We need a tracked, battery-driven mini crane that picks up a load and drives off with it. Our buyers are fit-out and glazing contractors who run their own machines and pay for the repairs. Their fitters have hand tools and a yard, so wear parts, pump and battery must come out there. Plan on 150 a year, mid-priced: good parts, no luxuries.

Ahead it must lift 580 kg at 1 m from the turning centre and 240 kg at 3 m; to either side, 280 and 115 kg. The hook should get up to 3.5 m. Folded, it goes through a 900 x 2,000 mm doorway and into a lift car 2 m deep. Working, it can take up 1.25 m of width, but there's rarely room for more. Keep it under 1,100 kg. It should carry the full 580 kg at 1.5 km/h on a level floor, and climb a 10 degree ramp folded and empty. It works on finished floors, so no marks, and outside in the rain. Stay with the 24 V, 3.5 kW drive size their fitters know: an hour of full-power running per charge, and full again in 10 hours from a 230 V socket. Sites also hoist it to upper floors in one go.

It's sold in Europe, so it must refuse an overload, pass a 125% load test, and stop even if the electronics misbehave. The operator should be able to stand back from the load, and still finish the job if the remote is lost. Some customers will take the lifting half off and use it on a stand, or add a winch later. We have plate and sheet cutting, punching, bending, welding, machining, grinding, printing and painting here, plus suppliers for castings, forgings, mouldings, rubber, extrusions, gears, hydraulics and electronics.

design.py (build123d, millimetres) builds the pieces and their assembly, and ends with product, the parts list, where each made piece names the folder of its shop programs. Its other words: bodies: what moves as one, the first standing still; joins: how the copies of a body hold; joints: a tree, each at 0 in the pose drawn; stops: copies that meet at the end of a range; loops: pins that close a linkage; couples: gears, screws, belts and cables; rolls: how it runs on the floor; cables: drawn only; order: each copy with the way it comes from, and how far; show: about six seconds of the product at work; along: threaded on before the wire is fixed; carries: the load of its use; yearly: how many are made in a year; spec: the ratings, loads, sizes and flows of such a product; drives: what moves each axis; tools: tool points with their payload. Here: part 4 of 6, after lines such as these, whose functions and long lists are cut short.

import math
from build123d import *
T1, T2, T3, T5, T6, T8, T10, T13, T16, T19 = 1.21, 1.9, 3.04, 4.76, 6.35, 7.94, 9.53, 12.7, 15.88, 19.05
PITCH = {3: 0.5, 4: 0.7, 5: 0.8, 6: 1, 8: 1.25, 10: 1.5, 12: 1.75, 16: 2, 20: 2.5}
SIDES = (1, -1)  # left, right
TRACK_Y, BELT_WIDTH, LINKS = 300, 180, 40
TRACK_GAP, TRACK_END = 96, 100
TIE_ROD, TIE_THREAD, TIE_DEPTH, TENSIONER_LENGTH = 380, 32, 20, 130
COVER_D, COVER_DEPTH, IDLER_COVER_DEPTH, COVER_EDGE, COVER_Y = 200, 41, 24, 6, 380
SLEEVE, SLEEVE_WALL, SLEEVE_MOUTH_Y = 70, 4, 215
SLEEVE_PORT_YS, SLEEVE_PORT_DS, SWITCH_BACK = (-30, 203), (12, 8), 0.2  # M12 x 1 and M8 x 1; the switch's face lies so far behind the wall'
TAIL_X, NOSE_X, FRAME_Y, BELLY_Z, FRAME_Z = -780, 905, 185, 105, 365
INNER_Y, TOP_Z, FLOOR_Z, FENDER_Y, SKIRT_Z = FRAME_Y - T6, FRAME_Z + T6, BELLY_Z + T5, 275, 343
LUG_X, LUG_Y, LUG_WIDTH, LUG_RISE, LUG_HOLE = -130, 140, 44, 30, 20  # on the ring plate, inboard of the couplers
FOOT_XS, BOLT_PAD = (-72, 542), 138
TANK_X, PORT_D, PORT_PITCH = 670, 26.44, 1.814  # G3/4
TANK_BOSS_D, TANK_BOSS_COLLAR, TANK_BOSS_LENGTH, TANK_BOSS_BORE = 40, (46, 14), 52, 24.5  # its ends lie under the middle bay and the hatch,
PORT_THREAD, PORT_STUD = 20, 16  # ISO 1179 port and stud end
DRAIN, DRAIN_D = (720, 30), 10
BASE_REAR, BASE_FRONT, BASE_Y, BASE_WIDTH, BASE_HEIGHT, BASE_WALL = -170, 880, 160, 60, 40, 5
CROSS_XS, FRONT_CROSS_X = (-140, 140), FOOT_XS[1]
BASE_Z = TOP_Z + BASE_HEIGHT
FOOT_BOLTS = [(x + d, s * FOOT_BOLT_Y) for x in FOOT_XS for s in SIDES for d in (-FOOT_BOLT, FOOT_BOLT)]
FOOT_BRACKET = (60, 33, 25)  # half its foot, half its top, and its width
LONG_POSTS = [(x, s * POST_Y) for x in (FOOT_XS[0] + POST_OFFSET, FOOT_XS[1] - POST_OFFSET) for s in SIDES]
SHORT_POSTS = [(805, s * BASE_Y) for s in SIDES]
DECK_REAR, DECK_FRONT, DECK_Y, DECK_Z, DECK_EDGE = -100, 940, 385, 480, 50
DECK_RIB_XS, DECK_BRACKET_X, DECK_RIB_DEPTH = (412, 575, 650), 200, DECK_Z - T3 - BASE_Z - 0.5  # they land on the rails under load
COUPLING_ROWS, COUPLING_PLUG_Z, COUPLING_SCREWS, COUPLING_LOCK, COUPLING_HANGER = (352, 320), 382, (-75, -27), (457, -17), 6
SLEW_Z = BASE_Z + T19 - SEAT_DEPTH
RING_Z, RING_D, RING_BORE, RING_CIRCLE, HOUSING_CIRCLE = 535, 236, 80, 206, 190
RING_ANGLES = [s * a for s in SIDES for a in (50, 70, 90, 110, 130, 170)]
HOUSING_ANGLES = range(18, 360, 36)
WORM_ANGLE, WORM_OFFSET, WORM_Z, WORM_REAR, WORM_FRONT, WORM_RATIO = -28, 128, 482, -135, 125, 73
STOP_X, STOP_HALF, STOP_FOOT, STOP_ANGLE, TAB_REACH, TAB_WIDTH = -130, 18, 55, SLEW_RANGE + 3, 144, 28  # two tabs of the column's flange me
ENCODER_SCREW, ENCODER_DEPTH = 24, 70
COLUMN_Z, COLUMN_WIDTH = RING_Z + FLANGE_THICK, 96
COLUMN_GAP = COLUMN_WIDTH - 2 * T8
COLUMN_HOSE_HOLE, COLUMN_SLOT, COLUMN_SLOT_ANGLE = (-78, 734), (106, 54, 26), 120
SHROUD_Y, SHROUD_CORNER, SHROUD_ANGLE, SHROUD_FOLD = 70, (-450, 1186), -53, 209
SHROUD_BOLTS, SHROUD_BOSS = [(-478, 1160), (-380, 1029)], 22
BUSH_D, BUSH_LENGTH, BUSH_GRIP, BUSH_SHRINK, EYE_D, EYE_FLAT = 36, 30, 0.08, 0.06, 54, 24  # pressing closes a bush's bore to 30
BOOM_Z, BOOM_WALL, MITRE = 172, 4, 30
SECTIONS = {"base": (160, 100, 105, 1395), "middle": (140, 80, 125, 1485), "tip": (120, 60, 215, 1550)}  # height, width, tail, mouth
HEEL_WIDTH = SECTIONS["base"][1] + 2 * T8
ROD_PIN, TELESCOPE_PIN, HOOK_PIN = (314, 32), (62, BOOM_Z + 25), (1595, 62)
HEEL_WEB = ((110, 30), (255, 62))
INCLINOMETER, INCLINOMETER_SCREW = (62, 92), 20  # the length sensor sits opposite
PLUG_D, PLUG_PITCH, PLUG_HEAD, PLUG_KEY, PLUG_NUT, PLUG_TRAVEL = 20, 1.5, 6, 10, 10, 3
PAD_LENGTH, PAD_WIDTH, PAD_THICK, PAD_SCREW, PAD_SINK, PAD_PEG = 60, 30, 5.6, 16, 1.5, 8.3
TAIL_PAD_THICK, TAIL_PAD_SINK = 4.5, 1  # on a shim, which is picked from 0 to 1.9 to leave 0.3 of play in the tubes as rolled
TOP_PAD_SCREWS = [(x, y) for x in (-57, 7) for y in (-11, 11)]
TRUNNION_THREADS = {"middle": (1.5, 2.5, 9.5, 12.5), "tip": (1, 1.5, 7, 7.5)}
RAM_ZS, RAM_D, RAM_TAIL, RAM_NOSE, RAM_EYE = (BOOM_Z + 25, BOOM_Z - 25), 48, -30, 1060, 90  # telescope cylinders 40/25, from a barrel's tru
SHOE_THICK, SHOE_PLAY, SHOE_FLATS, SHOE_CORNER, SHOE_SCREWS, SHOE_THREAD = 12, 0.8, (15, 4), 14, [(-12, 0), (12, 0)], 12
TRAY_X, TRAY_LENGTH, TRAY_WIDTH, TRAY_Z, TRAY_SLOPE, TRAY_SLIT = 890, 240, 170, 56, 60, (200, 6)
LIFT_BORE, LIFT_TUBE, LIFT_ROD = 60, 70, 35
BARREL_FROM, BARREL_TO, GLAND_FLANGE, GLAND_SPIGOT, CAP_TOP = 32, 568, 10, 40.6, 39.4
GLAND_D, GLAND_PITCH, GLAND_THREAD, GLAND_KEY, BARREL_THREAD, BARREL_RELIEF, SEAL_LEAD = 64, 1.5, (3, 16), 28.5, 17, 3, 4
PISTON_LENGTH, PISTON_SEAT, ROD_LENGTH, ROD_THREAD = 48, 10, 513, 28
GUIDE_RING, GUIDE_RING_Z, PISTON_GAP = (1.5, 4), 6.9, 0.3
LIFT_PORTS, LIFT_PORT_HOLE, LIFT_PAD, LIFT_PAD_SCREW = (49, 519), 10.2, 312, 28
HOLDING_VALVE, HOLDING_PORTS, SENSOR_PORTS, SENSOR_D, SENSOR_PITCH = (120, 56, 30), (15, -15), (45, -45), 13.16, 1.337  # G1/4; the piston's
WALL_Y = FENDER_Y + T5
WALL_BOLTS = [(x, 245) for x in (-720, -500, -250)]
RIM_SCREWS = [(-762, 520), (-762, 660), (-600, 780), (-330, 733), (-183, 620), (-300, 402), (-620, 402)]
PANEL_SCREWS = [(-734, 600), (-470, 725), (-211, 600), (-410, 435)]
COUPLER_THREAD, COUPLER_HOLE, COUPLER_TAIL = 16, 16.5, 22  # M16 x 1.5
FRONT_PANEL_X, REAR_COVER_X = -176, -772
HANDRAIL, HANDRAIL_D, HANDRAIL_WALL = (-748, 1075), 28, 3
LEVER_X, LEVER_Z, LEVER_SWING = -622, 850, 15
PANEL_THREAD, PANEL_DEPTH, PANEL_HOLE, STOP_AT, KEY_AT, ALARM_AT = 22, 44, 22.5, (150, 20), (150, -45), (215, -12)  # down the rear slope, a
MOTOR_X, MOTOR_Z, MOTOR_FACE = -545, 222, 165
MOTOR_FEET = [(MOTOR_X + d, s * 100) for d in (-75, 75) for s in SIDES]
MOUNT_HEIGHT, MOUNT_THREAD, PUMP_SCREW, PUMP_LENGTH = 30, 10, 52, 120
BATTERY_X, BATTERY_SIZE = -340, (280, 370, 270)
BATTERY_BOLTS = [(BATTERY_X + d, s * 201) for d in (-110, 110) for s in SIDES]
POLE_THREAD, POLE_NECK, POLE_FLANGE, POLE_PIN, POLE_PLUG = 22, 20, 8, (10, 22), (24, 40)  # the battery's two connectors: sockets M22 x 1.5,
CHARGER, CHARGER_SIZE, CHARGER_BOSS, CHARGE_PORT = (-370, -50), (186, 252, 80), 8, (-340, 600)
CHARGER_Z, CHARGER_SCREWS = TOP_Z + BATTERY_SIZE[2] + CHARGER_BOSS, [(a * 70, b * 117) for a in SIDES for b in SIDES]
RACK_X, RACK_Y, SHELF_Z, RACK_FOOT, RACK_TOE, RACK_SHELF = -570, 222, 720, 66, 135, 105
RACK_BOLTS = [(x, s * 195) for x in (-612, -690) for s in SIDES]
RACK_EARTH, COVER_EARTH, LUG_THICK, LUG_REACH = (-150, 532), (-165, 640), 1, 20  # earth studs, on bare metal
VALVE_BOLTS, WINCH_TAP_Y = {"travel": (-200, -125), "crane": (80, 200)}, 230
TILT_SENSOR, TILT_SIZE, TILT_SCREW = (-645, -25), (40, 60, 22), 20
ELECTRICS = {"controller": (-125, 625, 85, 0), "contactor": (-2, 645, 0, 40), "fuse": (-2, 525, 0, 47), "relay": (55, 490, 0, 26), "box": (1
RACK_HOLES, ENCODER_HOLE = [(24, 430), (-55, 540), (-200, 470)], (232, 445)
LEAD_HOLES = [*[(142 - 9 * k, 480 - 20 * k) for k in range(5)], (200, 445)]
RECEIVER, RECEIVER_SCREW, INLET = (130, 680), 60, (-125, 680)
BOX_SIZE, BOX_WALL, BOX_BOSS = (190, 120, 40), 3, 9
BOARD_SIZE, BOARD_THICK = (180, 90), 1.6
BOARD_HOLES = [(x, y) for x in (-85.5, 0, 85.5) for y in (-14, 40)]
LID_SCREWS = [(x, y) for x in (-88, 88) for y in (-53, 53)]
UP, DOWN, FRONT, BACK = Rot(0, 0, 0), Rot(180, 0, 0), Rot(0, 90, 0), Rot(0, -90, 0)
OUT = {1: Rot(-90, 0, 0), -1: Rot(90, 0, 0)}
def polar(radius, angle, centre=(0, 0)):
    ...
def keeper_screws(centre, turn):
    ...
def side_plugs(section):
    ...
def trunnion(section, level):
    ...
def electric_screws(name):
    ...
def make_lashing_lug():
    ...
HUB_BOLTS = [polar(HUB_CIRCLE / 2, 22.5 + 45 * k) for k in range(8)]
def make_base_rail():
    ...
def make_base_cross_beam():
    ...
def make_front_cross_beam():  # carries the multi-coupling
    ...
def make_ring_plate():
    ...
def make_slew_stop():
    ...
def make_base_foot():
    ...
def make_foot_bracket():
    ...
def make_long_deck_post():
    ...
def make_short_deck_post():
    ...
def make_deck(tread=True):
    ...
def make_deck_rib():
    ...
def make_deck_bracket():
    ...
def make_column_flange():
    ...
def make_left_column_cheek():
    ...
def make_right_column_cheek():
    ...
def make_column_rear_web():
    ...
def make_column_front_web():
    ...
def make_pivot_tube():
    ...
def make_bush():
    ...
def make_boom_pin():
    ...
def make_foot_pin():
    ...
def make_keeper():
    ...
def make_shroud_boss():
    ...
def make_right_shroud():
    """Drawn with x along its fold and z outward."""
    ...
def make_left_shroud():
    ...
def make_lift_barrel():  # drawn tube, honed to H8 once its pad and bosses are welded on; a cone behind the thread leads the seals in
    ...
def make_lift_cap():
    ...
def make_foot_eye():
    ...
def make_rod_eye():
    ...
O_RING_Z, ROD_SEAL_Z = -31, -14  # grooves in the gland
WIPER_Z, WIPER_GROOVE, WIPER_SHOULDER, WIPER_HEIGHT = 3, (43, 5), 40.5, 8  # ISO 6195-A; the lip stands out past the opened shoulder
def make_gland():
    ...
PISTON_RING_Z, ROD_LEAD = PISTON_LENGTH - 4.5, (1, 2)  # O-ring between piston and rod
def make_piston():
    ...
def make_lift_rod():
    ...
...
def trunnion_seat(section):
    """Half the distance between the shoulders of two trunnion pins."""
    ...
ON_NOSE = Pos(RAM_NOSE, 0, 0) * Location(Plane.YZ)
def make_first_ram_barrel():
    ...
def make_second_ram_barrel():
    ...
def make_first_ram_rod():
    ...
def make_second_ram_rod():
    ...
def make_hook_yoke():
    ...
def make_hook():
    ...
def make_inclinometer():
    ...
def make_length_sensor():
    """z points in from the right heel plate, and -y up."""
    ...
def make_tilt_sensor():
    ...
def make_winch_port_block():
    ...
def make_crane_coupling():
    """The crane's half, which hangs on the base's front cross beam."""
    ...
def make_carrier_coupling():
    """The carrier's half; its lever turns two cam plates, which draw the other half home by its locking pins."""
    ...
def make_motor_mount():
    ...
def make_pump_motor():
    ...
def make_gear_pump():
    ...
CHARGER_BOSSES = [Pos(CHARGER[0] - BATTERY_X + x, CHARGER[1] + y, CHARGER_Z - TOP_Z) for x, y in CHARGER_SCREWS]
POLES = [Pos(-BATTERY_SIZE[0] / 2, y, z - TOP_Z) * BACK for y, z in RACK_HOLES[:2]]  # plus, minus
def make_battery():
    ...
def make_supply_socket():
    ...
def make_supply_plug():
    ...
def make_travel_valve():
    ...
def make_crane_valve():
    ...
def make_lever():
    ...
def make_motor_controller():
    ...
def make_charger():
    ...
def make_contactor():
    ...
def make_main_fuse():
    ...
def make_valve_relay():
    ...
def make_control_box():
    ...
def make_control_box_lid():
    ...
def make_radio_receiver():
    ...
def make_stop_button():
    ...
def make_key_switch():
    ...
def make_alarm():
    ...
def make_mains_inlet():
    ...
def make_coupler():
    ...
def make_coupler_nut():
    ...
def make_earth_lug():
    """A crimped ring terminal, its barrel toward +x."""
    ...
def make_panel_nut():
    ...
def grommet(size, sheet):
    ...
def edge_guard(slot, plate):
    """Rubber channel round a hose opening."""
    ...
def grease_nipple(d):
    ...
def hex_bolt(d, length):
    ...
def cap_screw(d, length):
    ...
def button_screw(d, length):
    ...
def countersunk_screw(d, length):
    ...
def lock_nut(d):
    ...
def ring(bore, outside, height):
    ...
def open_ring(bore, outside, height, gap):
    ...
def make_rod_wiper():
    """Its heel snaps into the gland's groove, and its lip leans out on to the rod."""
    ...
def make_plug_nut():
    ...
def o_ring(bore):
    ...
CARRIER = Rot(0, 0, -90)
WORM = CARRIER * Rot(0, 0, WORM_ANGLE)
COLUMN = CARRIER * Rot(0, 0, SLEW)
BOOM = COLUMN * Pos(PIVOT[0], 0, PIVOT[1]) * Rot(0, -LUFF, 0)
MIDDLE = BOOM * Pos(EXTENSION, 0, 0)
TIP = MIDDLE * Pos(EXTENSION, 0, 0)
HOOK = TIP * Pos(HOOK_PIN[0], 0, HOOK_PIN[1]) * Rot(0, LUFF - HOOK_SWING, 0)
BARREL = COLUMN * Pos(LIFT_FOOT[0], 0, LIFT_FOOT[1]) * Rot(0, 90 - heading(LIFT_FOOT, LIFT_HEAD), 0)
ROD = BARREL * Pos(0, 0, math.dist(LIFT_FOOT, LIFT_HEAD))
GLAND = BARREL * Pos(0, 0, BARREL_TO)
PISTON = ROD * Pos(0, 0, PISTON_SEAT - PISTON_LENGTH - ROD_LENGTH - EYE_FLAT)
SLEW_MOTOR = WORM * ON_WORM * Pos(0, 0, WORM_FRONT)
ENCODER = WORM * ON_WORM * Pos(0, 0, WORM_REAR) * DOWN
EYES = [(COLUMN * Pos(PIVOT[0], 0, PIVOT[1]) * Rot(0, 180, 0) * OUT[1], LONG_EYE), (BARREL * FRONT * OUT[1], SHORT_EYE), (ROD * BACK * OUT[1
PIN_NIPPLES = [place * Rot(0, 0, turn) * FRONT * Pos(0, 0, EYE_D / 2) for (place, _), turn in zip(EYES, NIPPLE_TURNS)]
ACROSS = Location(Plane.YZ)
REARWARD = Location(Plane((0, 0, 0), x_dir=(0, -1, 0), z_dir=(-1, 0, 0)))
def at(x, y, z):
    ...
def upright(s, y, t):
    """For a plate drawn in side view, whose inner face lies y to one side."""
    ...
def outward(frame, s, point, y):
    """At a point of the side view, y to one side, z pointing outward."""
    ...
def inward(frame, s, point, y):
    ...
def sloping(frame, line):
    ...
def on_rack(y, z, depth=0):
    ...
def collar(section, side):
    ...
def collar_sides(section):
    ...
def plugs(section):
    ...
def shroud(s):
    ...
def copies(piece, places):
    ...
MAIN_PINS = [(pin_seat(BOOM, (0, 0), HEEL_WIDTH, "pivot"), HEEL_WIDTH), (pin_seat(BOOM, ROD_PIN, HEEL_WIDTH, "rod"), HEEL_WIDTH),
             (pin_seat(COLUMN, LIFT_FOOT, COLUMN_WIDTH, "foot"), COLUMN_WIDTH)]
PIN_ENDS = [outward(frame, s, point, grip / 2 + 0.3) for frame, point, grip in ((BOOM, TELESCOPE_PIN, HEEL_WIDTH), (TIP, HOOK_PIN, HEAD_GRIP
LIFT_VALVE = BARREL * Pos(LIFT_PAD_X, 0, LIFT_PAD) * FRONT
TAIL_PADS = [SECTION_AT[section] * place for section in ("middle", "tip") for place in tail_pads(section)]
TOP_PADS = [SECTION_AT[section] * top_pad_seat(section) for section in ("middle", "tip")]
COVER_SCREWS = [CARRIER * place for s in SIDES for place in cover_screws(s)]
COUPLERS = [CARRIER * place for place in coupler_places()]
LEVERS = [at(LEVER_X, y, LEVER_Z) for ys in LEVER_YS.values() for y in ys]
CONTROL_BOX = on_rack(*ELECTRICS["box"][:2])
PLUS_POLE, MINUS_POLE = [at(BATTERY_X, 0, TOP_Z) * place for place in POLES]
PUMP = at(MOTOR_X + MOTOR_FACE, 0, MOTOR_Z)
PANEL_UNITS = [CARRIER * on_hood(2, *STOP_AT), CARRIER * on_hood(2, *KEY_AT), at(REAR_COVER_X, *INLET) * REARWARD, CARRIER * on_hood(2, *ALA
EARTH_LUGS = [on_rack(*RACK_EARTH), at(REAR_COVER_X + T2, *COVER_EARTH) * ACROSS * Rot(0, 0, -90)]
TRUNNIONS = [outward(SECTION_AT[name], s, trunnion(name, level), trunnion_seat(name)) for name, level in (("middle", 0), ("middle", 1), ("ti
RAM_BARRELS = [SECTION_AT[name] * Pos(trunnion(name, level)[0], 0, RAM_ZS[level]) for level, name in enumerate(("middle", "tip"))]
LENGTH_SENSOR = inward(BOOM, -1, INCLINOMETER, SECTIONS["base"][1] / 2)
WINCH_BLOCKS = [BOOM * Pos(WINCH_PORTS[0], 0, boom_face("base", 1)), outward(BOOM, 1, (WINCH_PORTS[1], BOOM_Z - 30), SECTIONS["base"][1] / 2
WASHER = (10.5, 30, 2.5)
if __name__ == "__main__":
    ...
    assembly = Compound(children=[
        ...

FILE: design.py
        *copies(make_base_rail(), [at(0, s * BASE_Y, TOP_Z + BASE_HEIGHT / 2) for s in SIDES]),  # Base rail
        *copies(make_base_cross_beam(), [at(x, 0, TOP_Z + BASE_HEIGHT / 2) for x in CROSS_XS]),  # Base cross beam
        at(FRONT_CROSS_X, 0, TOP_Z + BASE_HEIGHT / 2) * make_front_cross_beam(),  # Front cross beam-1
        at(0, 0, BASE_Z) * make_ring_plate(),  # Ring plate-1
        at(STOP_X - T19, 0, 0) * ACROSS * make_slew_stop(),  # Slew stop-1
        *copies(make_lashing_lug(), [at(LUG_X, 0, BASE_Z + T19) * upright(s, LUG_Y - T13 / 2, T13) for s in SIDES]),  # Lashing lug
        *copies(make_base_foot(), [at(FOOT_XS[0], 0, TOP_Z), at(FOOT_XS[0], 0, TOP_Z + T13) * DOWN, at(FOOT_XS[1], 0, TOP_Z + T13) * Rot(0, 180, 0), at(FOOT_XS[1], 0, TOP_Z) * Rot(0, 0, 180)]),  # Base foot
        *copies(make_foot_bracket(), [at(x, s * (BASE_Y + (BASE_WIDTH + FOOT_BRACKET[2]) / 2), TOP_Z + T13) for x in FOOT_XS for s in SIDES]),  # Foot bracket
        *copies(make_long_deck_post(), [at(*p, TOP_Z + T13) for p in LONG_POSTS]),  # Long deck post
        *copies(make_short_deck_post(), [at(*p, BASE_Z) for p in SHORT_POSTS]),  # Short deck post
        *copies(hex_bolt(12, 45), [at(*p, TOP_Z + T13) for p in FOOT_BOLTS]),  # Base bolt
        *copies(lock_nut(12), [at(*p, FRAME_Z - T8) * DOWN for p in FOOT_BOLTS]),  # Base nut
        CARRIER * make_crane_coupling(),  # Crane coupling-1
        CARRIER * make_carrier_coupling(),  # Carrier coupling-1
        *copies(hex_bolt(8, 12), [at(FRONT_CROSS_X, y, BASE_Z + COUPLING_HANGER) for y in COUPLING_SCREWS]),  # Coupling bolt
        at(0, 0, DECK_Z) * make_deck(),  # Deck-1
        *copies(make_deck_rib(), [at(x, 0, DECK_Z - T3) * ACROSS for x in DECK_RIB_XS]),  # Deck rib
        *copies(make_deck_bracket(), [at(DECK_BRACKET_X - s * T5 / 2, 0, DECK_Z - T3) * Rot(0, 0, 90 - 90 * s) * ACROSS for s in SIDES]),  # Deck bracket
        *copies(ring(*WASHER), [at(*p, DECK_Z) for p in LONG_POSTS + SHORT_POSTS]),  # Deck washer
        *copies(button_screw(10, 20), [at(*p, DECK_Z + WASHER[2]) for p in LONG_POSTS + SHORT_POSTS]),  # Deck screw

        WORM * make_slew_housing(),  # Slew housing-1
        COLUMN * make_slew_ring(),  # Slewing ring-1

        WORM * ON_WORM * make_slew_worm(),  # Slew worm-1
        *copies(hex_bolt(12, 35), [at(*polar(HOUSING_CIRCLE / 2, a), BASE_Z) * DOWN for a in HOUSING_ANGLES]),  # Slew housing bolt
        SLEW_MOTOR * make_slew_motor(),  # Slew motor-1
        SLEW_MOTOR * make_slew_motor_shaft(),  # Slew motor shaft-1
        *copies(cap_screw(12, 30), [SLEW_MOTOR * Pos(*p, 14) for p in MOTOR_EARS]),  # Slew motor screw
        ENCODER * make_slew_encoder(),  # Slew encoder-1
        ENCODER * make_encoder_hub(),  # Slew encoder hub-1
        *copies(cap_screw(6, 80), [ENCODER * Pos(0, s * ENCODER_SCREW, ENCODER_DEPTH) for s in SIDES]),  # Encoder screw

        COLUMN * Pos(0, 0, RING_Z) * make_column_flange(),  # Column flange-1
        COLUMN * upright(1, COLUMN_GAP / 2, T8) * make_left_column_cheek(),  # Left column cheek-1
        COLUMN * upright(-1, COLUMN_GAP / 2, T8) * make_right_column_cheek(),  # Right column cheek-1
        COLUMN * make_column_rear_web(),  # Column rear web-1
        COLUMN * make_column_front_web(),  # Column front web-1
        EYES[0][0] * make_pivot_tube(),  # Pivot tube-1
        *copies(make_shroud_boss(), [outward(COLUMN, s, p, COLUMN_WIDTH / 2) for s in SIDES for p in SHROUD_BOLTS]),  # Shroud boss
        COLUMN * upright(1, COLUMN_GAP / 2, T8) * Pos(*COLUMN_HOSE_HOLE) * Rot(0, 0, COLUMN_SLOT_ANGLE) * edge_guard(COLUMN_SLOT, T8),  # Column hose grommet-1
        *copies(cap_screw(12, 30), [COLUMN * Pos(*polar(RING_CIRCLE / 2, a), COLUMN_Z) for a in RING_ANGLES]),  # Column screw
        shroud(1) * make_left_shroud(),  # Left column shroud-1
        shroud(-1) * make_right_shroud(),  # Right column shroud-1
        *copies(hex_bolt(10, 16), [outward(COLUMN, s, p, SHROUD_Y + T2) for s in SIDES for p in SHROUD_BOLTS]),  # Shroud bolt
        *copies(make_bush(), [place * end * Pos(0, 0, length / 2) for place, length in EYES for end in (UP, DOWN)]),  # Bush
        *copies(grease_nipple(6), PIN_NIPPLES),  # Pin nipple
        *copies(make_boom_pin(), [place for place, _ in MAIN_PINS[:2]]),  # Boom pin
        MAIN_PINS[2][0] * make_foot_pin(),  # Foot pin-1
        *copies(make_keeper(), [place * Pos(0, 0, grip) for place, grip in MAIN_PINS]),  # Keeper plate
        *copies(hex_bolt(8, 12), [place * Pos(*p, grip + T5) for place, grip in MAIN_PINS for p in keeper_screws((0, 0), 0)]),  # Keeper bolt

        BARREL * make_lift_barrel(),  # Lift cylinder barrel-1
        BARREL * make_lift_cap(),  # Lift cylinder cap-1
        EYES[1][0] * make_foot_eye(),  # Foot eye-1
        *copies(make_port_boss(), [BARREL * Pos(LIFT_TUBE / 2, 0, z) * FRONT * Rot(0, 0, turn) for z, turn in zip(LIFT_PORTS, (180, 0))]),  # Port boss
        LIFT_VALVE * make_valve_pad(),  # Valve pad-1
        LIFT_VALVE * make_holding_valve(),  # Holding valve-1
        *copies(make_pressure_sensor(), [LIFT_VALVE * holding_port(x) for x in SENSOR_PORTS]),  # Pressure sensor
        *copies(cap_screw(8, 20), [LIFT_VALVE * Pos(s * LIFT_PAD_SCREW, 0, 12) for s in SIDES]),  # Holding valve screw
        GLAND * make_gland(),  # Cylinder gland-1
        GLAND * Pos(0, 0, O_RING_Z) * o_ring(55),  # Gland O-ring-1
        GLAND * Pos(0, 0, ROD_SEAL_Z - 2.5) * ring(LIFT_ROD - 0.6, 43.4, 5),  # Rod seal-1
        GLAND * Pos(0, 0, WIPER_Z) * make_rod_wiper(),  # Rod wiper-1
        ROD * Pos(0, 0, -EYE_FLAT - ROD_LENGTH) * make_lift_rod(),  # Lift cylinder rod-1
        EYES[2][0] * make_rod_eye(),  # Rod eye-1
        PISTON * make_piston(),  # Piston-1
        PISTON * Pos(0, 0, PISTON_LENGTH / 2 - 2.5) * ring(50.6, LIFT_BORE + 0.8, 5),  # Piston seal-1
        *copies(open_ring(LIFT_BORE - 2 * GUIDE_RING[0] - 0.06, LIFT_BORE - 0.06, GUIDE_RING[1], 2), [PISTON * Pos(0, 0, (PISTON_LENGTH - GUIDE_RING[1]) / 2 + s * GUIDE_RING_Z) for s in SIDES]),  # Guide ring
        PISTON * Pos(0, 0, PISTON_RING_Z) * o_ring(34),  # Piston O-ring-1
        PISTON * Pos(0, 0, 17) * DOWN * cap_screw(16, 45),  # Piston screw, thread lock-1

        BOOM * make_base_boom(),  # Base boom-1
        *copies(make_heel_plate(), [BOOM * upright(s, SECTIONS["base"][1] / 2, T8) for s in SIDES]),  # Heel plate
        BOOM * make_heel_back(),  # Heel back-1
        sloping(BOOM, HEEL_WEB) * make_heel_web(),  # Heel web-1
        BOOM * Pos(TRAY_X, 0, TRAY_Z) * make_winch_tray(),  # Winch tray-1
        *copies(make_base_collar_side(), collar_sides("base")),  # Base collar side
        collar("base", 1) * make_base_collar_top(),  # Base collar top-1
        collar("base", -1) * make_base_collar_bottom(),  # Base collar bottom-1
        inward(BOOM, 1, INCLINOMETER, SECTIONS["base"][1] / 2) * make_inclinometer(),  # Boom angle encoder-1
        *copies(button_screw(6, 16), [outward(BOOM, 1, INCLINOMETER, HEEL_WIDTH / 2) * Pos(0, s * INCLINOMETER_SCREW) for s in SIDES]),  # Angle encoder screw
        LENGTH_SENSOR * make_length_sensor(),  # Boom length sensor-1
        *copies(button_screw(6, 16), [outward(BOOM, -1, INCLINOMETER, HEEL_WIDTH / 2) * Pos(0, s * INCLINOMETER_SCREW) for s in SIDES]),  # Length sensor screw
        *copies(make_winch_port_block(), WINCH_BLOCKS),  # Winch port block
        MIDDLE * make_middle_boom(),  # Middle boom-1
        *copies(make_middle_collar_side(), collar_sides("middle")),  # Middle collar side
        collar("middle", 1) * make_middle_collar_top(),  # Middle collar top-1
        collar("middle", -1) * make_middle_collar_bottom(),  # Middle collar bottom-1
        TIP * make_tip_boom(),  # Tip boom-1
        *copies(make_head_cheek(), [TIP * upright(s, SECTIONS["tip"][1] / 2, T6) for s in SIDES]),  # Head cheek
        TIP * Pos(SECTIONS["tip"][3], 0, BOOM_Z) * Rot(0, 90 - MITRE, 0) * make_head_plate(),  # Head plate-1
        *copies(make_slide_plug(), [place * Pos(0, 0, PLUG_NUT + PLUG_TRAVEL) for place in plugs("base") + plugs("middle")]),  # Slide plug
        *copies(make_plug_nut(), plugs("base") + plugs("middle")),  # Plug nut
        collar("base", -1) * DOWN * Pos(0, 0, BOOM_WALL) * make_base_mouth_pad(),  # Base mouth pad-1
        collar("middle", -1) * DOWN * Pos(0, 0, BOOM_WALL) * make_middle_mouth_pad(),  # Middle mouth pad-1
        *copies(hex_bolt(8, 16), [collar(section, -1) * Pos(s * PAD_SCREW, 0, T8) for section in ("base", "middle") for s in SIDES]),  # Mouth pad bolt
        *copies(make_tail_shim(), TAIL_PADS),  # Tail shim
        *copies(make_tail_pad(), [place * Pos(0, 0, T1) for place in TAIL_PADS]),  # Tail pad
        *copies(countersunk_screw(5, 10), [place * Pos(s * PAD_SCREW, 0, T1 + TAIL_PAD_THICK - TAIL_PAD_SINK) for place in TAIL_PADS for s in SIDES]),  # Tail pad screw
        TOP_PADS[0] * make_middle_top_pad(),  # Middle top pad-1
        TOP_PADS[1] * make_tip_top_pad(),  # Tip top pad-1
        *copies(countersunk_screw(6, 10), [place * Pos(*p, PAD_THICK - PAD_SINK) for place in TOP_PADS for p in TOP_PAD_SCREWS]),  # Top pad screw
        BOOM * Pos(TELESCOPE_PIN[0], 0, TELESCOPE_PIN[1]) * make_first_ram_rod(),  # First telescope rod-1
        RAM_BARRELS[0] * make_first_ram_barrel(),  # First telescope barrel-1
        MIDDLE * Pos(trunnion("middle", 1)[0], 0, RAM_ZS[1]) * make_second_ram_rod(),  # Second telescope rod-1
        RAM_BARRELS[1] * make_second_ram_barrel(),  # Second telescope barrel-1
        RAM_BARRELS[0] * ON_NOSE * make_first_barrel_shoe(),  # First barrel shoe-1
        RAM_BARRELS[1] * ON_NOSE * make_second_barrel_shoe(),  # Second barrel shoe-1
        *copies(countersunk_screw(6, 20), [barrel * ON_NOSE * Pos(*p, SHOE_THICK - PAD_SINK) for barrel in RAM_BARRELS for p in SHOE_SCREWS]),  # Shoe screw
        *copies(make_trunnion_pin(), TRUNNIONS[:4]),  # Trunnion pin
        *copies(make_tip_trunnion_pin(), TRUNNIONS[4:]),  # Tip trunnion pin
        outward(BOOM, 1, TELESCOPE_PIN, 0) * make_telescope_pin(),  # Telescope pin-1
        outward(TIP, 1, HOOK_PIN, 0) * make_hook_pin(),  # Hook pin-1
        *copies(ring(*WASHER), PIN_ENDS),  # Pin washer
        *copies(hex_bolt(10, 16), [place * Pos(0, 0, WASHER[2]) for place in PIN_ENDS]),  # Pin bolt, thread lock
        HOOK * make_hook_yoke(),  # Hook yoke-1
        HOOK * make_hook(),  # Hook-1

        *copies(make_motor_mount(), [at(*p, FLOOR_Z) for p in MOTOR_FEET]),  # Motor mount
        *copies(button_screw(8, 12), [at(*p, BELLY_Z) * DOWN for p in MOTOR_FEET]),  # Motor mount screw
        at(MOTOR_X, 0, MOTOR_Z) * make_pump_motor(),  # Pump motor-1
        *copies(hex_bolt(8, 16), [at(*p, FLOOR_Z + MOUNT_HEIGHT + 8) for p in MOTOR_FEET]),  # Pump motor bolt
        PUMP * make_gear_pump(),  # Gear pump-1
        *copies(cap_screw(8, 25), [PUMP * Pos(12, s * PUMP_SCREW) * FRONT for s in SIDES]),  # Pump screw
        at(BATTERY_X, 0, TOP_Z) * make_battery(),  # Battery-1
        *copies(hex_bolt(8, 12), [at(*p, TOP_Z + 5) for p in BATTERY_BOLTS]),  # Battery bolt
        PLUS_POLE * make_supply_socket(),  # Plus supply socket-1
        MINUS_POLE * make_supply_socket(),  # Minus supply socket-1
        PLUS_POLE * Pos(0, 0, POLE_FLANGE) * make_supply_plug(),  # Plus supply plug-1
        MINUS_POLE * Pos(0, 0, POLE_FLANGE) * make_supply_plug(),  # Minus supply plug-1
        at(*CHARGER, CHARGER_Z) * make_charger(),  # Charger-1
        *copies(cap_screw(6, 16), [at(*CHARGER, CHARGER_Z) * Pos(*p, 5) for p in CHARGER_SCREWS]),  # Charger screw
        CARRIER * make_equipment_rack(),  # Equipment rack-1
        *copies(make_rack_cheek(), [CARRIER * upright(s, RACK_Y, T3) for s in SIDES]),  # Rack cheek
        *copies(hex_bolt(8, 12), [at(*p, TOP_Z + T5) for p in RACK_BOLTS]),  # Rack bolt
        *copies(grommet("large", T5), [on_rack(*p, -T5) for p in RACK_HOLES]),  # Large grommet
        *copies(grommet("small", T5), [on_rack(*p, -T5) for p in LEAD_HOLES]),  # Small grommet
        at(LEVER_X, 0, SHELF_Z) * make_travel_valve(),  # Travel valve-1
        at(LEVER_X, 0, SHELF_Z) * make_crane_valve(),  # Crane valve-1
        *copies(make_lever(), LEVERS[:2]),  # Travel lever
        *copies(make_lever(), LEVERS[2:]),  # Crane lever
        *copies(hex_bolt(8, 16), [at(LEVER_X, y, SHELF_Z - T5) * DOWN for ys in VALVE_BOLTS.values() for y in ys]),  # Valve bolt
        at(*TILT_SENSOR, SHELF_Z) * make_tilt_sensor(),  # Tilt sensor-1
        *copies(cap_screw(6, 10), [at(TILT_SENSOR[0], TILT_SENSOR[1] + s * TILT_SCREW, SHELF_Z + 5) for s in SIDES]),  # Tilt sensor screw
        on_rack(*ELECTRICS["controller"][:2]) * make_motor_controller(),  # Motor controller-1
        on_rack(*ELECTRICS["contactor"][:2]) * make_contactor(),  # Contactor-1
        on_rack(*ELECTRICS["fuse"][:2]) * make_main_fuse(),  # Main fuse-1
        on_rack(*ELECTRICS["relay"][:2]) * make_valve_relay(),  # Valve relay-1
        CONTROL_BOX * make_control_box(),  # Control box-1
        *copies(cap_screw(6, 10), [on_rack(*p, 3 if name == "box" else 5) for name in ELECTRICS for p in electric_screws(name)]),  # Electrics screw
        CONTROL_BOX * Pos(0, 0, BOX_BOSS) * make_limiter_board(),  # Limiter board-1
        *copies(cap_screw(3, 8), [CONTROL_BOX * Pos(*p, BOX_BOSS + BOARD_THICK) for p in BOARD_HOLES]),  # Board screw
        CONTROL_BOX * Pos(0, 0, BOX_SIZE[2]) * make_control_box_lid(),  # Control box lid-1
        *copies(cap_screw(4, 12), [CONTROL_BOX * Pos(*p, BOX_SIZE[2] + BOX_WALL) for p in LID_SCREWS]),  # Lid screw

        at(0, FENDER_Y, 0) * OUT[-1] * make_left_hood_wall(),  # Left hood wall-1
        at(0, -FENDER_Y, 0) * OUT[-1] * make_right_hood_wall(),  # Right hood wall-1
        *copies(make_cleat(), COVER_SCREWS),  # Cleat
        *copies(hex_bolt(8, 12), [at(x, s * y, TOP_Z + T5) for s in SIDES for x, y in WALL_BOLTS]),  # Wall bolt
        *copies(make_hood_rim(), [CARRIER * upright(s, WALL_Y, T10) for s in SIDES]),  # Hood rim
        *copies(button_screw(6, 12), [inward(CARRIER, s, p, FENDER_Y) for s in SIDES for p in RIM_SCREWS]),  # Rim screw
        *copies(make_side_panel(), [CARRIER * upright(s, WALL_Y, T2) for s in SIDES]),  # Side panel
        *copies(button_screw(6, 8), [outward(CARRIER, s, p, WALL_Y + T2) for s in SIDES for p in PANEL_SCREWS]),  # Side panel screw
        CARRIER * make_coupler_bracket(),  # Coupler bracket-1
        *copies(make_coupler(), COUPLERS),  # Hose coupler
        *copies(make_coupler_nut(), [place * Pos(0, 0, -T3) * DOWN for place in COUPLERS]),  # Coupler nut
        CARRIER * make_hood(),  # Hood-1
        at(FRONT_PANEL_X - T2, 0, 0) * ACROSS * make_front_panel(),  # Front panel-1
        at(REAR_COVER_X, 0, 0) * ACROSS * make_rear_cover(),  # Rear cover-1
        *copies(button_screw(6, 12), COVER_SCREWS),  # Hood screw
        PANEL_UNITS[0] * make_stop_button(),  # Emergency stop button-1
        PANEL_UNITS[1] * make_key_switch(),  # Key switch-1
        PANEL_UNITS[2] * make_mains_inlet(),  # Mains inlet-1
        PANEL_UNITS[3] * make_alarm(),  # Overload alarm-1
        *copies(make_panel_nut(), [place * Pos(0, 0, -T2) * DOWN for place in PANEL_UNITS]),  # Panel nut
        at(FRONT_PANEL_X - T2, *ENCODER_HOLE) * ACROSS * grommet("small", T2),  # Panel grommet-1
        at(REAR_COVER_X, *RECEIVER) * REARWARD * make_radio_receiver(),  # Radio receiver-1
        *copies(button_screw(6, 12), [at(REAR_COVER_X + T2, RECEIVER[0] + s * RECEIVER_SCREW, RECEIVER[1]) * FRONT for s in SIDES]),  # Receiver screw
        *copies(make_earth_lug(), EARTH_LUGS),  # Earth lug
        *copies(button_screw(6, 12), [EARTH_LUGS[0] * Pos(0, 0, LUG_THICK), at(REAR_COVER_X, *COVER_EARTH) * REARWARD]),  # Earth screw
        EARTH_LUGS[1] * Pos(0, 0, LUG_THICK) * lock_nut(6),  # Earth nut-1
        outward(CARRIER, 1, HANDRAIL, 0) * make_handrail(),  # Handrail-1
        *copies(make_handrail_end(), [outward(CARRIER, s, HANDRAIL, FENDER_Y) for s in SIDES]),  # Handrail end
        *copies(button_screw(10, 20), [outward(CARRIER, s, HANDRAIL, WALL_Y) for s in SIDES]),  # Handrail screw
    ])


# ---------------------------------------------------------------- product

S355, S235, DC01, C45, CRMO = "structural steel S355", "mild steel S235", "steel DC01", "steel C45", "alloy steel 42CrMo4"
BLACK, DARK, GREY, ORANGE, ZINC = "black paint", "#3a3a39 paint", "#b4b4b2 paint", "#f26a21 paint", "zinc steel"
X, Y, Z = Vector(1, 0, 0), Vector(0, 1, 0), Vector(0, 0, 1)
NAMED_SIDES = ((0, 1, "left"), (1, -1, "right"))


def point(frame, *xyz):
    return [round(v, 3) for v in (frame * Pos(*xyz)).position]


def way(frame, direction):
    return [round(v, 6) for v in (frame * Pos(direction.normalized())).position - frame.position]


def n(name, first, last=None):
    return [f"{name}-{k}" for k in range(first, (last or first) + 1)]


def one(*names):
    return [f"{name}-1" for name in names]


def nth(name, count, k):
    """The k-th lot of so many copies: 0 on the left, 1 on the right."""
    return n(name, k * count + 1, (k + 1) * count)


def made(material, finish, *names, **more):
    return {name: {"folder": name.lower().replace(" ", "_"), "material": material, "finish": finish, **more} for name in names}


def standard(part, *names, finish=ZINC):
    return {name: {"bought": part, "finish": finish} for name in names}


def unit(name, finish, grams, *threads, material="steel", **more):
    return {"bought": name, "finish": finish, "material": material, "grams": grams, **({"threads": list(threads)} if threads else {}), **more}


def thread(d, place, length, male=False, pitch=None):
    """A thread that runs into -z of a place."""
    return {"male": male, "d": d, "pitch": pitch or PITCH[d], "from": point(place, 0, 0, 0), "to": point(place, 0, 0, -length)}


TRAVEL = "hydraulic travel motor, geared 25:1, 15 l/min 150 bar, with spring brake 600 N m"
SLEW_DRIVE = "slewing drive 7 inch: ball slewing ring and self-locking worm gearbox 73:1, tilting moment 13500 N m"
ORBITAL = "hydraulic orbital motor 80 cm3, SAE A, 110 N m, with cross relief valve"
SPREAD_RAM = "hydraulic cylinder 40/22 x 160, 210 bar, with spherical eyes"
FIRST_RAM, SECOND_RAM = "hydraulic cylinder 40/25 x 940, 210 bar, rod fed, with holding and sequence valve", "hydraulic cylinder 40/25 x 940, 210 bar, rod fed, with holding valve"
IDLER_BEARING = "sealed ball bearing 6305-2RS, 25 x 62 x 17"
MULTI_COUPLING = "self-sealing multi-coupling with lever, six lines 1/4, 250 bar, with G1/4 hose fittings and a sealed plug of eight poles"
TRACK_ROLLER, GREASE_RAM, SWIVEL_HOOK = "sealed track roller 76 mm, two treads", "grease track tensioner 28 x 70", "swivel hook 1 t with latch"
BANKS = {"travel": "proportional hydraulic valve bank, 2 spring-centred sections with levers, spool position sensors and 150 bar port reliefs, 180 bar main relief and 24 V dump valve, CAN",
         "crane": "proportional hydraulic valve bank, 4 spring-centred sections with levers and spool position sensors, 24 V, CAN"}
SLEW_ENCODER = "multiturn absolute encoder in a sealed box, 24 V, 4-20 mA"
NECK, STUD_END = thread(PANEL_THREAD, UP, 12, True, 1.5), thread(PORT_D, UP, PORT_STUD, True, PORT_PITCH)
TRUNNION_SOCKETS = {name: [thread(20, OUT[s] * Pos(0, 0, trunnion_seat(name)), floor, pitch=pitch) for s in SIDES] for name, (pitch, _, _, floor) in TRUNNION_THREADS.items()}
TRUNNION_STUDS = {name: [thread(20, Pos(0, 0, -start), end - start, True, pitch)] for name, (pitch, start, end, _) in TRUNNION_THREADS.items()}
SHOE_SOCKETS = [thread(6, ON_NOSE * Pos(*p), SHOE_THREAD) for p in SHOE_SCREWS]
POLE_CONNECTOR = "single-pole DC power connector 250 A, latching, IP67, for a lead of 50 mm2, keyed for {}"
ENCLOSURE = "sealed enclosure 190 x 120 x 43, IP65, with membrane cable entries and vent"

pieces = {
    **made(S355, DARK, "Frame floor", threads=[thread(DRAIN_D, Pos(*DRAIN, T5), T5, pitch=1)]),
    **made(S355, DARK, "Tank boss", threads=[thread(PORT_D, end, PORT_THREAD, pitch=PORT_PITCH) for end in (Pos(0, 0, TANK_BOSS_LENGTH), Pos(0, 0, -TANK_BOSS_COLLAR[1]) * DOWN)]),
    **made(S355, DARK, "Sleeve", threads=[thread(d, Pos(0, y, SLEEVE / 2), SLEEVE_WALL, pitch=1) for y, d in zip(SLEEVE_PORT_YS, SLEEVE_PORT_DS)]),
    **made(S355, DARK, "Left frame side", "Right frame side", "Tail plate", "Tank bulkhead", "Nose plate", "Frame top", "Gusset", "Fender skirt", "Bolt pad", "Nose lug",
           "Tank lid", "Spread lug", "Motor plate", "Motor web", "Spring seat",
           "Inner track plate", "Outer track plate", "Track top", "Track web", "Fork rail", "Spreading beam", "Fork cheek", "Fork bridge",
           "Middle boom", "Middle collar bottom", "Tip boom", "Head cheek", "Head plate"),
    **made(S355, BLACK, "Base rail", "Base cross beam", "Front cross beam", "Ring plate", "Slew stop", "Lashing lug", "Base foot", "Foot bracket", "Long deck post", "Short deck post",
           "Base boom", "Heel plate", "Heel back", "Heel web", "Winch tray", "Base collar bottom"),
    **{name: piece for section, finish in (("base", BLACK), ("middle", DARK)) for name, piece in {
        **made(S355, finish, f"{section.title()} collar side", threads=[thread(PLUG_D, Pos(*side_plugs(section)[0], T8), T8, pitch=PLUG_PITCH)]),
        **made(S355, finish, f"{section.title()} collar top", threads=[thread(PLUG_D, Pos(0, 0, T8), T8, pitch=PLUG_PITCH)])}.items()},
    **made(S355, GREY, "Column flange", "Left column cheek", "Right column cheek", "Column rear web", "Column front web", "Pivot tube", "Shroud boss"),
    **made(S355, ORANGE, "Lift cylinder barrel", threads=[thread(GLAND_D, Pos(0, 0, BARREL_TO), BARREL_THREAD, pitch=GLAND_PITCH)]),
    **made(S355, ORANGE, "Lift cylinder cap", "Foot eye", "Port boss", "Valve pad"),
    **made(S355, ZINC, "Rod eye", "Keeper plate"),
    **made(S235, DARK, "Left ballast", "Right ballast", "Tail ballast", "Deck", "Deck rib", "Deck bracket", "Left hood wall", "Right hood wall", "Cleat", "Coupler bracket", "Equipment rack", "Rack cheek", "Handrail", "Handrail end"),
    **made(S235, GREY, "Hood rim"),
    **made(S355, "steel", "Tank baffle"),
    **made(DC01, ZINC, "Tail shim"),
    **made(DC01, DARK, "Hub cover", "Idler cover", "Side panel", "Hood", "Front panel", "Rear cover"),
    **made(DC01, GREY, "Left column shroud", "Right column shroud"),
    **made("wear steel 450 HB", BLACK, "Sprocket"),
    **made(C45, BLACK, "Idler"),
    **made(C45, "chrome", "Lift cylinder rod"),
    **made(CRMO, ZINC, "Idler axle", "Idler spacer", "Boom pin", "Foot pin", "Telescope pin", "Hook pin"),
    **made(CRMO, ZINC, "Trunnion pin", threads=TRUNNION_STUDS["middle"]),  # screwed in with thread lock
    **made(CRMO, ZINC, "Tip trunnion pin", threads=TRUNNION_STUDS["tip"]),
    **made(C45, ZINC, "Tie rod", threads=[thread(16, end, TIE_THREAD, True) for end in (DOWN, Pos(0, 0, TIE_ROD))]),
    **made("rubber NBR", "black rubber", "Tank gasket"),
    **made("spring steel", BLACK, "Recoil spring"),
    **made("cast iron", "cast iron", "Piston"),
    **made("cast iron", ORANGE, "Cylinder gland", threads=[thread(GLAND_D, Pos(0, 0, -GLAND_THREAD[0]), GLAND_THREAD[1] - GLAND_THREAD[0], True, GLAND_PITCH)]),  # screwed in with thread lock
    **made("phosphor bronze", "bronze", "Bush"),
    **made("phosphor bronze", "nickel", "Slide plug", threads=[thread(PLUG_D, Pos(0, 0, -PLUG_THREAD[0]), PLUG_THREAD[1] - PLUG_THREAD[0], True, PLUG_PITCH)]),
    **made("PA6", "black plastic", "Base mouth pad", "Middle mouth pad", "Tail pad", "Middle top pad", "Tip top pad", "First barrel shoe", "Second barrel shoe"),
    **made("FR4", "green", "Limiter board"),

    # Screws in tapped steel are fitted with medium thread lock; plates thinner than a screw's diameter are tapped right through
    **standard("ISO4017 M8x12", "Keeper bolt", "Battery bolt", "Rack bolt", "Wall bolt", "Coupling bolt"),
    **standard("ISO4017 M8x16", "Mouth pad bolt", "Pump motor bolt", "Valve bolt", "Tank lid bolt"),
    **standard("ISO4017 M10x16", "Shroud bolt", "Pin bolt, thread lock"),
    **standard("ISO4017 M10x25", "Travel motor bolt"),
    **standard("ISO4017 M12x35", "Slew housing bolt"),
    **standard("ISO4017 M12x45", "Base bolt"),
    **standard("ISO4017 M12x90", "Tail bolt"),
    **standard("ISO4017 M16x35", "Ballast bolt"),
    **standard("ISO4762 M3x8", "Board screw"),
    **standard("ISO4762 M4x12", "Lid screw"),
    **standard("ISO4762 M6x10", "Electrics screw", "Tilt sensor screw"),
    **standard("ISO4762 M6x16", "Charger screw"),
    **standard("ISO4762 M6x80", "Encoder screw"),
    **standard("ISO4762 M8x20", "Holding valve screw"),
    **standard("ISO4762 M8x25", "Pump screw"),
    **standard("ISO4762 M10x30", "Sprocket screw"),
    **standard("ISO4762 M12x30", "Slew motor screw", "Column screw", finish="blackened steel"),
    **standard("ISO4762 M16x45", "Piston screw, thread lock"),
    **standard("ISO7380 M6x12", "Rim screw", "Hood screw", "Receiver screw", "Earth screw"),
    **standard("ISO7380 M6x8", "Side panel screw"),
    **standard("ISO7380 M6x16", "Angle encoder screw", "Length sensor screw"),
    **standard("ISO7380 M8x12", "Motor mount screw"),
    **standard("ISO7380 M10x16", "Hub cover screw", finish=DARK),
    **standard("ISO7380 M10x20", "Roller screw", "Deck screw", "Handrail screw", finish=DARK),
    **standard("ISO10642 M5x10", "Tail pad screw"),
    **standard("ISO10642 M6x10", "Top pad screw"),
    **standard("ISO10642 M6x20", "Shoe screw"),
    **standard("ISO10642 M8x20", "Fork screw"),
    **standard("ISO7040 M6", "Earth nut"),
    **standard("ISO7040 M12", "Base nut"),
    **standard("ISO7040 M16", "Tensioner nut", "Tie rod nut"),
    **standard("ISO4035 M20x1.5", "Plug nut", finish="blackened steel"),
    **standard("DIN6799 12", "Spread pin clip"),
    **standard("ORING 55x3", "Gland O-ring", finish="black rubber"),

    **standard("ORING 34x3", "Piston O-ring", finish="black rubber"),  # both NBR
    "Deck washer": unit("washer ISO 7093 M10", BLACK, 12),
    "Pin washer": unit("washer ISO 7093 M10", ZINC, 12),
    "Idler bearing inner": unit(IDLER_BEARING, "steel", 90, material="hardened steel"),
    "Idler bearing outer": unit(IDLER_BEARING, "steel", 140, material="hardened steel"),
    "Idler circlip": unit("circlip DIN 472 62 x 2", "blackened steel", 11, material="spring steel", flexible=True),
    "Idler seal": unit("shaft seal DIN 3760 AS 35 x 62 x 7", "black rubber", 22, material="rubber NBR"),
    "Spread pin": unit("grooved clevis pin 16 x 42", ZINC, 85),
    "Guide ring": unit("split piston guide ring 60 x 57 x 4", "white plastic", 2, material="acetal (POM)", flexible=True),
    "Rod seal": unit("polyurethane rod seal 35 x 43 x 5", "blue rubber", 4, material="TPU"),
    "Rod wiper": unit("polyurethane wiper seal ISO 6195-A 35 x 43 x 5/8", "blue rubber", 3, material="TPU"),
    "Piston seal": unit("polyurethane piston seal 60 x 51 x 5", "blue rubber", 5, material="TPU"),
    "Pin nipple": unit("grease nipple DIN 71412 M6", ZINC, 4, thread(6, UP, 3.6, True)),
    "Inner sleeve nipple": unit("grease nipple M12 x 1, head to DIN 71412", ZINC, 9, thread(SLEEVE_PORT_DS[0], UP, 3.6, True, 1)),
    "Sleeve nipple": unit("grease nipple DIN 71412 M8 x 1", ZINC, 6, thread(SLEEVE_PORT_DS[1], UP, 3.6, True, 1)),
    "Track belt": unit("rubber track belt 180 x 72 x 40, non-marking, with steel cores", "#dcdcda rubber", 27000, material="rubber"),
    "Travel motor": unit(TRAVEL, BLACK, 9500, *[thread(10, Pos(*p, MOTOR_SEAT) * DOWN, 11) for p in HUB_BOLTS]),
    "Travel hub": unit(TRAVEL, BLACK, 7500, *[thread(10, Pos(*p, HUB_SEAT), 11) for p in HUB_BOLTS], thread(10, Pos(0, 0, COVER_Y - T2 - TRACK_Y), 18)),
    "Roller axle": unit(TRACK_ROLLER, "steel", 300, *[thread(10, end * Pos(0, 0, TRACK_GAP / 2), 18) for end in (UP, DOWN)]),
    "Roller": unit(TRACK_ROLLER, BLACK, 1250, material="hardened steel"),
    "Tensioner": unit(GREASE_RAM, BLACK, 1500, thread(16, UP, 36, True)),
    "Tensioner rod": unit(GREASE_RAM, "chrome", 500, thread(16, UP, TIE_DEPTH + 4)),
    "Spread cylinder barrel": unit(SPREAD_RAM, BLACK, 2200),
    "Spread cylinder rod": unit(SPREAD_RAM, "chrome", 1200),
    "Slew housing": unit(SLEW_DRIVE, DARK, 13000, *[thread(12, Pos(*polar(HOUSING_CIRCLE / 2, a - WORM_ANGLE), SLEW_Z) * DOWN, 22) for a in HOUSING_ANGLES],
                         *[thread(12, ON_WORM * Pos(*p, WORM_FRONT), 22) for p in MOTOR_EARS], *[thread(6, ON_WORM * Pos(0, s * ENCODER_SCREW, WORM_REAR) * DOWN, 12) for s in SIDES], material="ductile iron"),
    "Slewing ring": unit(SLEW_DRIVE, BLACK, 10000, *[thread(12, Pos(*polar(RING_CIRCLE / 2, a), RING_Z), 20) for a in RING_ANGLES]),
    "Slew worm": unit(SLEW_DRIVE, "steel", 1500, material="hardened steel"),
    "Slew motor": unit(ORBITAL, DARK, 6400, material="cast iron"),
    "Slew motor shaft": unit(ORBITAL, "steel", 700),
    "Slew encoder": unit(SLEW_ENCODER, "#555555 plastic", 420, material="PA6-GF30"),
    "Slew encoder hub": unit(SLEW_ENCODER, "stainless steel", 30, material="stainless steel"),
    "Boom angle encoder": unit("inclinometer, absolute angle encoder, 24 V, 4-20 mA", "black plastic", 90, *[thread(6, Pos(0, s * INCLINOMETER_SCREW) * DOWN, 11) for s in SIDES], material="PA6-GF30"),
    "Boom length sensor": unit("draw-wire length sensor 2.3 m, 24 V, 4-20 mA", "black plastic", 350, *[thread(6, Pos(0, s * INCLINOMETER_SCREW) * DOWN, 11) for s in SIDES], material="PA6-GF30"),
    "Tilt sensor": unit("two-axis tilt sensor, 24 V, CAN in and out", "black plastic", 80, material="PA6-GF30"),
    "Spread switch": unit("inductive proximity switch M12 x 1, shielded for flush mounting, 4 mm range, NC, 24 V, two-wire", "stainless steel", 25,
                          thread(SLEEVE_PORT_DS[0], UP, SLEEVE_WALL - SWITCH_BACK, True, 1), material="stainless steel"),
    "Crane coupling": unit(MULTI_COUPLING, "aluminium", 2600, material="aluminium"),
    "Carrier coupling": unit(MULTI_COUPLING, "aluminium", 2400, material="aluminium"),
    "Winch port block": unit("weld-on twin port block G1/4 with plugs", BLACK, 260),
    "Holding valve": unit("double counterbalance valve G1/4, 210 bar, with fittings and a screw for lowering by hand", "blackened steel", 1600,
                          *[thread(SENSOR_D, holding_port(x), 15, pitch=SENSOR_PITCH) for x in SENSOR_PORTS]),
    "Pressure sensor": unit("pressure sensor G1/4 with seal, 250 bar, 24 V, 4-20 mA", "stainless steel", 60, thread(SENSOR_D, UP, 12, True, SENSOR_PITCH), material="stainless steel"),
    "First telescope barrel": unit(FIRST_RAM, BLACK, 6200, *TRUNNION_SOCKETS["middle"], *SHOE_SOCKETS),
    "First telescope rod": unit(FIRST_RAM, "chrome", 4600),
    "Second telescope barrel": unit(SECOND_RAM, BLACK, 5800, *TRUNNION_SOCKETS["tip"], *SHOE_SOCKETS),
    "Second telescope rod": unit(SECOND_RAM, "chrome", 4400, *TRUNNION_SOCKETS["middle"]),
    "Hook yoke": unit(SWIVEL_HOOK, ORANGE, 1100, material="forged steel"),
    "Hook": unit(SWIVEL_HOOK, ORANGE, 550, material="forged steel"),
    "Oil level gauge": unit("oil level gauge, 76 mm centres", "black plastic", 90, material="PA6-GF30"),
    "Gauge screw": unit("hollow banjo screw M10 x 16 with seals", "blackened steel", 18, thread(10, Pos(0, 0, -6), 10, True)),
    "Drain plug": unit("drain plug DIN 908 M10 x 1 with copper seal", ZINC, 7, thread(DRAIN_D, UP, 7, True, 1)),
    "Suction elbow": unit("swivel elbow G3/4 with bonded seal and hose tail", ZINC, 260, STUD_END),
    "Suction strainer": unit("suction strainer G3/4, 125 micron, 50 l/min", ZINC, 200, STUD_END),
    "Return pipe": unit("return down-pipe with swivel elbow G3/4", ZINC, 280, STUD_END),
    "Return filter": unit("return oil filter G3/4, 10 micron, with bonded seal", "white paint", 800, STUD_END),
    "Filler breather": unit("filler breather cap G3/4", "black plastic", 70, thread(PORT_D, UP, 12, True, PORT_PITCH), material="PA6-GF30"),
    "Motor mount": unit("anti-vibration mount 40 x 30, M8 female at both ends", "black rubber", 90, thread(8, DOWN, MOUNT_THREAD), thread(8, Pos(0, 0, MOUNT_HEIGHT), MOUNT_THREAD)),
    "Pump motor": unit("three-phase pump motor 24 V 3.5 kW, 2800 rpm", "#30343a paint", 22000, *[thread(8, Pos(MOTOR_FACE, s * PUMP_SCREW) * FRONT, 16) for s in SIDES], material="aluminium"),
    "Gear pump": unit("two-stage hydraulic gear pump 4 + 7 cm3, 210 bar, the large stage unloaded at 55 bar", "aluminium", 4400, material="aluminium"),
    "Battery": unit("LiFePO4 battery 25.6 V 200 Ah in a steel case, with BMS protection, thermistor and a fused charge port", "#24406e paint", 46000, *[thread(6, place, 14) for place in CHARGER_BOSSES],
                    *[thread(POLE_THREAD, place, POLE_NECK + 4, pitch=1.5) for place in POLES]),
    **{name: piece for pole, finish in (("plus", "red plastic"), ("minus", "black plastic")) for name, piece in {
        f"{pole.title()} supply socket": unit(POLE_CONNECTOR.format(pole), finish, 45, thread(POLE_THREAD, UP, POLE_NECK, True, 1.5), material="PBT-GF30 V0"),
        f"{pole.title()} supply plug": unit(POLE_CONNECTOR.format(pole), finish, 60, material="PBT-GF30 V0")}.items()},
    **{f"{name.title()} valve": unit(BANKS[name], "#30343a paint", grams, *[thread(8, Pos(0, y) * DOWN, 16) for y in VALVE_BOLTS[name]], material="cast iron") for name, grams in (("travel", 6000), ("crane", 10500))},
    **{f"{name.title()} lever": unit(BANKS[name], "#8c8c8c paint", 110) for name in BANKS},
    "Motor controller": unit("AC motor controller 24 V 250 A, CAN", "aluminium", 1700, material="aluminium"),
    "Charger": unit("battery charger 230 V to 29.2 V, 25 A, IP65, with mains fuse and thermal cut-out", "black paint", 2400, material="aluminium"),
    "Contactor": unit("DC contactor 250 A, coil 24 V 8 W", "black plastic", 450, material="PBT-GF30 V0"),
    "Main fuse": unit("fuse holder with 250 A main fuse, 15 A valve fuse, 3 A control fuse and a negative stud", "red plastic", 200, material="PBT-GF30 V0"),
    "Valve relay": unit("sealed relay 30 A in a screw-down socket, coil 24 V 1.8 W", "black plastic", 60, material="PBT-GF30 V0"),
    "Control box": unit(ENCLOSURE, "light grey plastic", 200, *[thread(3, Pos(*p, BOX_BOSS), BOX_BOSS - 2) for p in BOARD_HOLES], *[thread(4, Pos(*p, BOX_SIZE[2]), 12) for p in LID_SCREWS], material="PC V0"),
    "Control box lid": unit(ENCLOSURE, "light grey plastic", 75, material="PC V0"),
    # The set's hand transmitter, with its own stop button, is carried by the operator
    "Radio receiver": unit("radio remote control receiver 24 V, CAN, with a 6 A safety stop relay, sold as a set with its hand transmitter", "dark grey plastic", 300, *[thread(6, Pos(s * RECEIVER_SCREW, 0) * DOWN, 12) for s in SIDES], material="PC"),
    "Emergency stop button": unit("emergency stop button 22 mm, two NC contacts, 24 V 6 A", "red plastic", 60, NECK, material="PA6"),
    "Key switch": unit("key switch 22 mm with three positions, off, levers and radio, one make and one changeover contact, 24 V 6 A", "black plastic", 60, NECK, material="PA6"),
    "Overload alarm": unit("flashing buzzer 22 mm, 24 V 30 mA", "red plastic", 30, NECK, material="PA6"),
    "Mains inlet": unit("panel inlet 230 V 10 A, IP67, with cap", "blue plastic", 40, NECK, material="PA6 V0"),
    "Hose coupler": unit("self-sealing quick coupler ISO 7241-A 3/8 on a bulkhead union M16 x 1.5, with dust cap", ZINC, 220, thread(COUPLER_THREAD, UP, COUPLER_TAIL, True, 1.5)),
    "Coupler nut": unit("bulkhead lock nut M16 x 1.5", ZINC, 10, thread(COUPLER_THREAD, DOWN, 6, pitch=1.5)),
    "Earth lug": unit("ring terminal M6 with teeth, 1.5 mm2", "tin", 1, material="copper"),
    "Panel nut": unit("panel nut M22 x 1.5", "black plastic", 2, thread(PANEL_THREAD, DOWN, 6, pitch=1.5), material="PA6"),
    "Frame hose grommet": unit("edge grommet strip for 6 mm plate", "black rubber", 8, material="rubber NBR"),
    "Column hose grommet": unit("edge grommet strip for 8 mm plate", "black rubber", 10, material="rubber NBR"),
    "Large grommet": unit("grommet 14 for a 20 mm hole", "black rubber", 2, material="rubber EPDM"),
    "Small grommet": unit("grommet 6 for a 12 mm hole", "black rubber", 1, material="rubber EPDM"),
    "Panel grommet": unit("grommet 6 for a 12 mm hole in 2 mm sheet", "black rubber", 1, material="rubber EPDM"),
}

FRAME_SIDES = one("Left frame side", "Right frame side")
CHEEKS = one("Left column cheek", "Right column cheek")
WALLS = one("Left hood wall", "Right hood wall")
LEVER_COPIES = n("Travel lever", 1, 2) + n("Crane lever", 1, 4)
TRACK_PIECES = {"Inner track plate": 1, "Outer track plate": 1, "Track top": 1, "Track web": 1, "Motor plate": 1, "Motor web": 1, "Fork rail": 4, "Spreading beam": 2, "Spread lug": 2,
                "Travel motor": 1, "Travel motor bolt": 8, "Idler axle": 1, "Idler bearing inner": 2, "Idler spacer": 4, "Idler cover": 1, "Fork cheek": 2, "Fork bridge": 1, "Fork screw": 4,
                "Tensioner": 1, "Tensioner rod": 1, "Tensioner nut": 1, "Tie rod": 1, "Tie rod nut": 1, "Spring seat": 2, "Recoil spring": 1, "Roller axle": 4, "Roller screw": 8,
                "Track belt": 1, "Spread cylinder rod": 1, "Spread pin": 1, "Spread pin clip": 1}


def collar_copies(section):
    return [*n(f"{section} collar side", 1, 4), *one(f"{section} collar top", f"{section} collar bottom")]
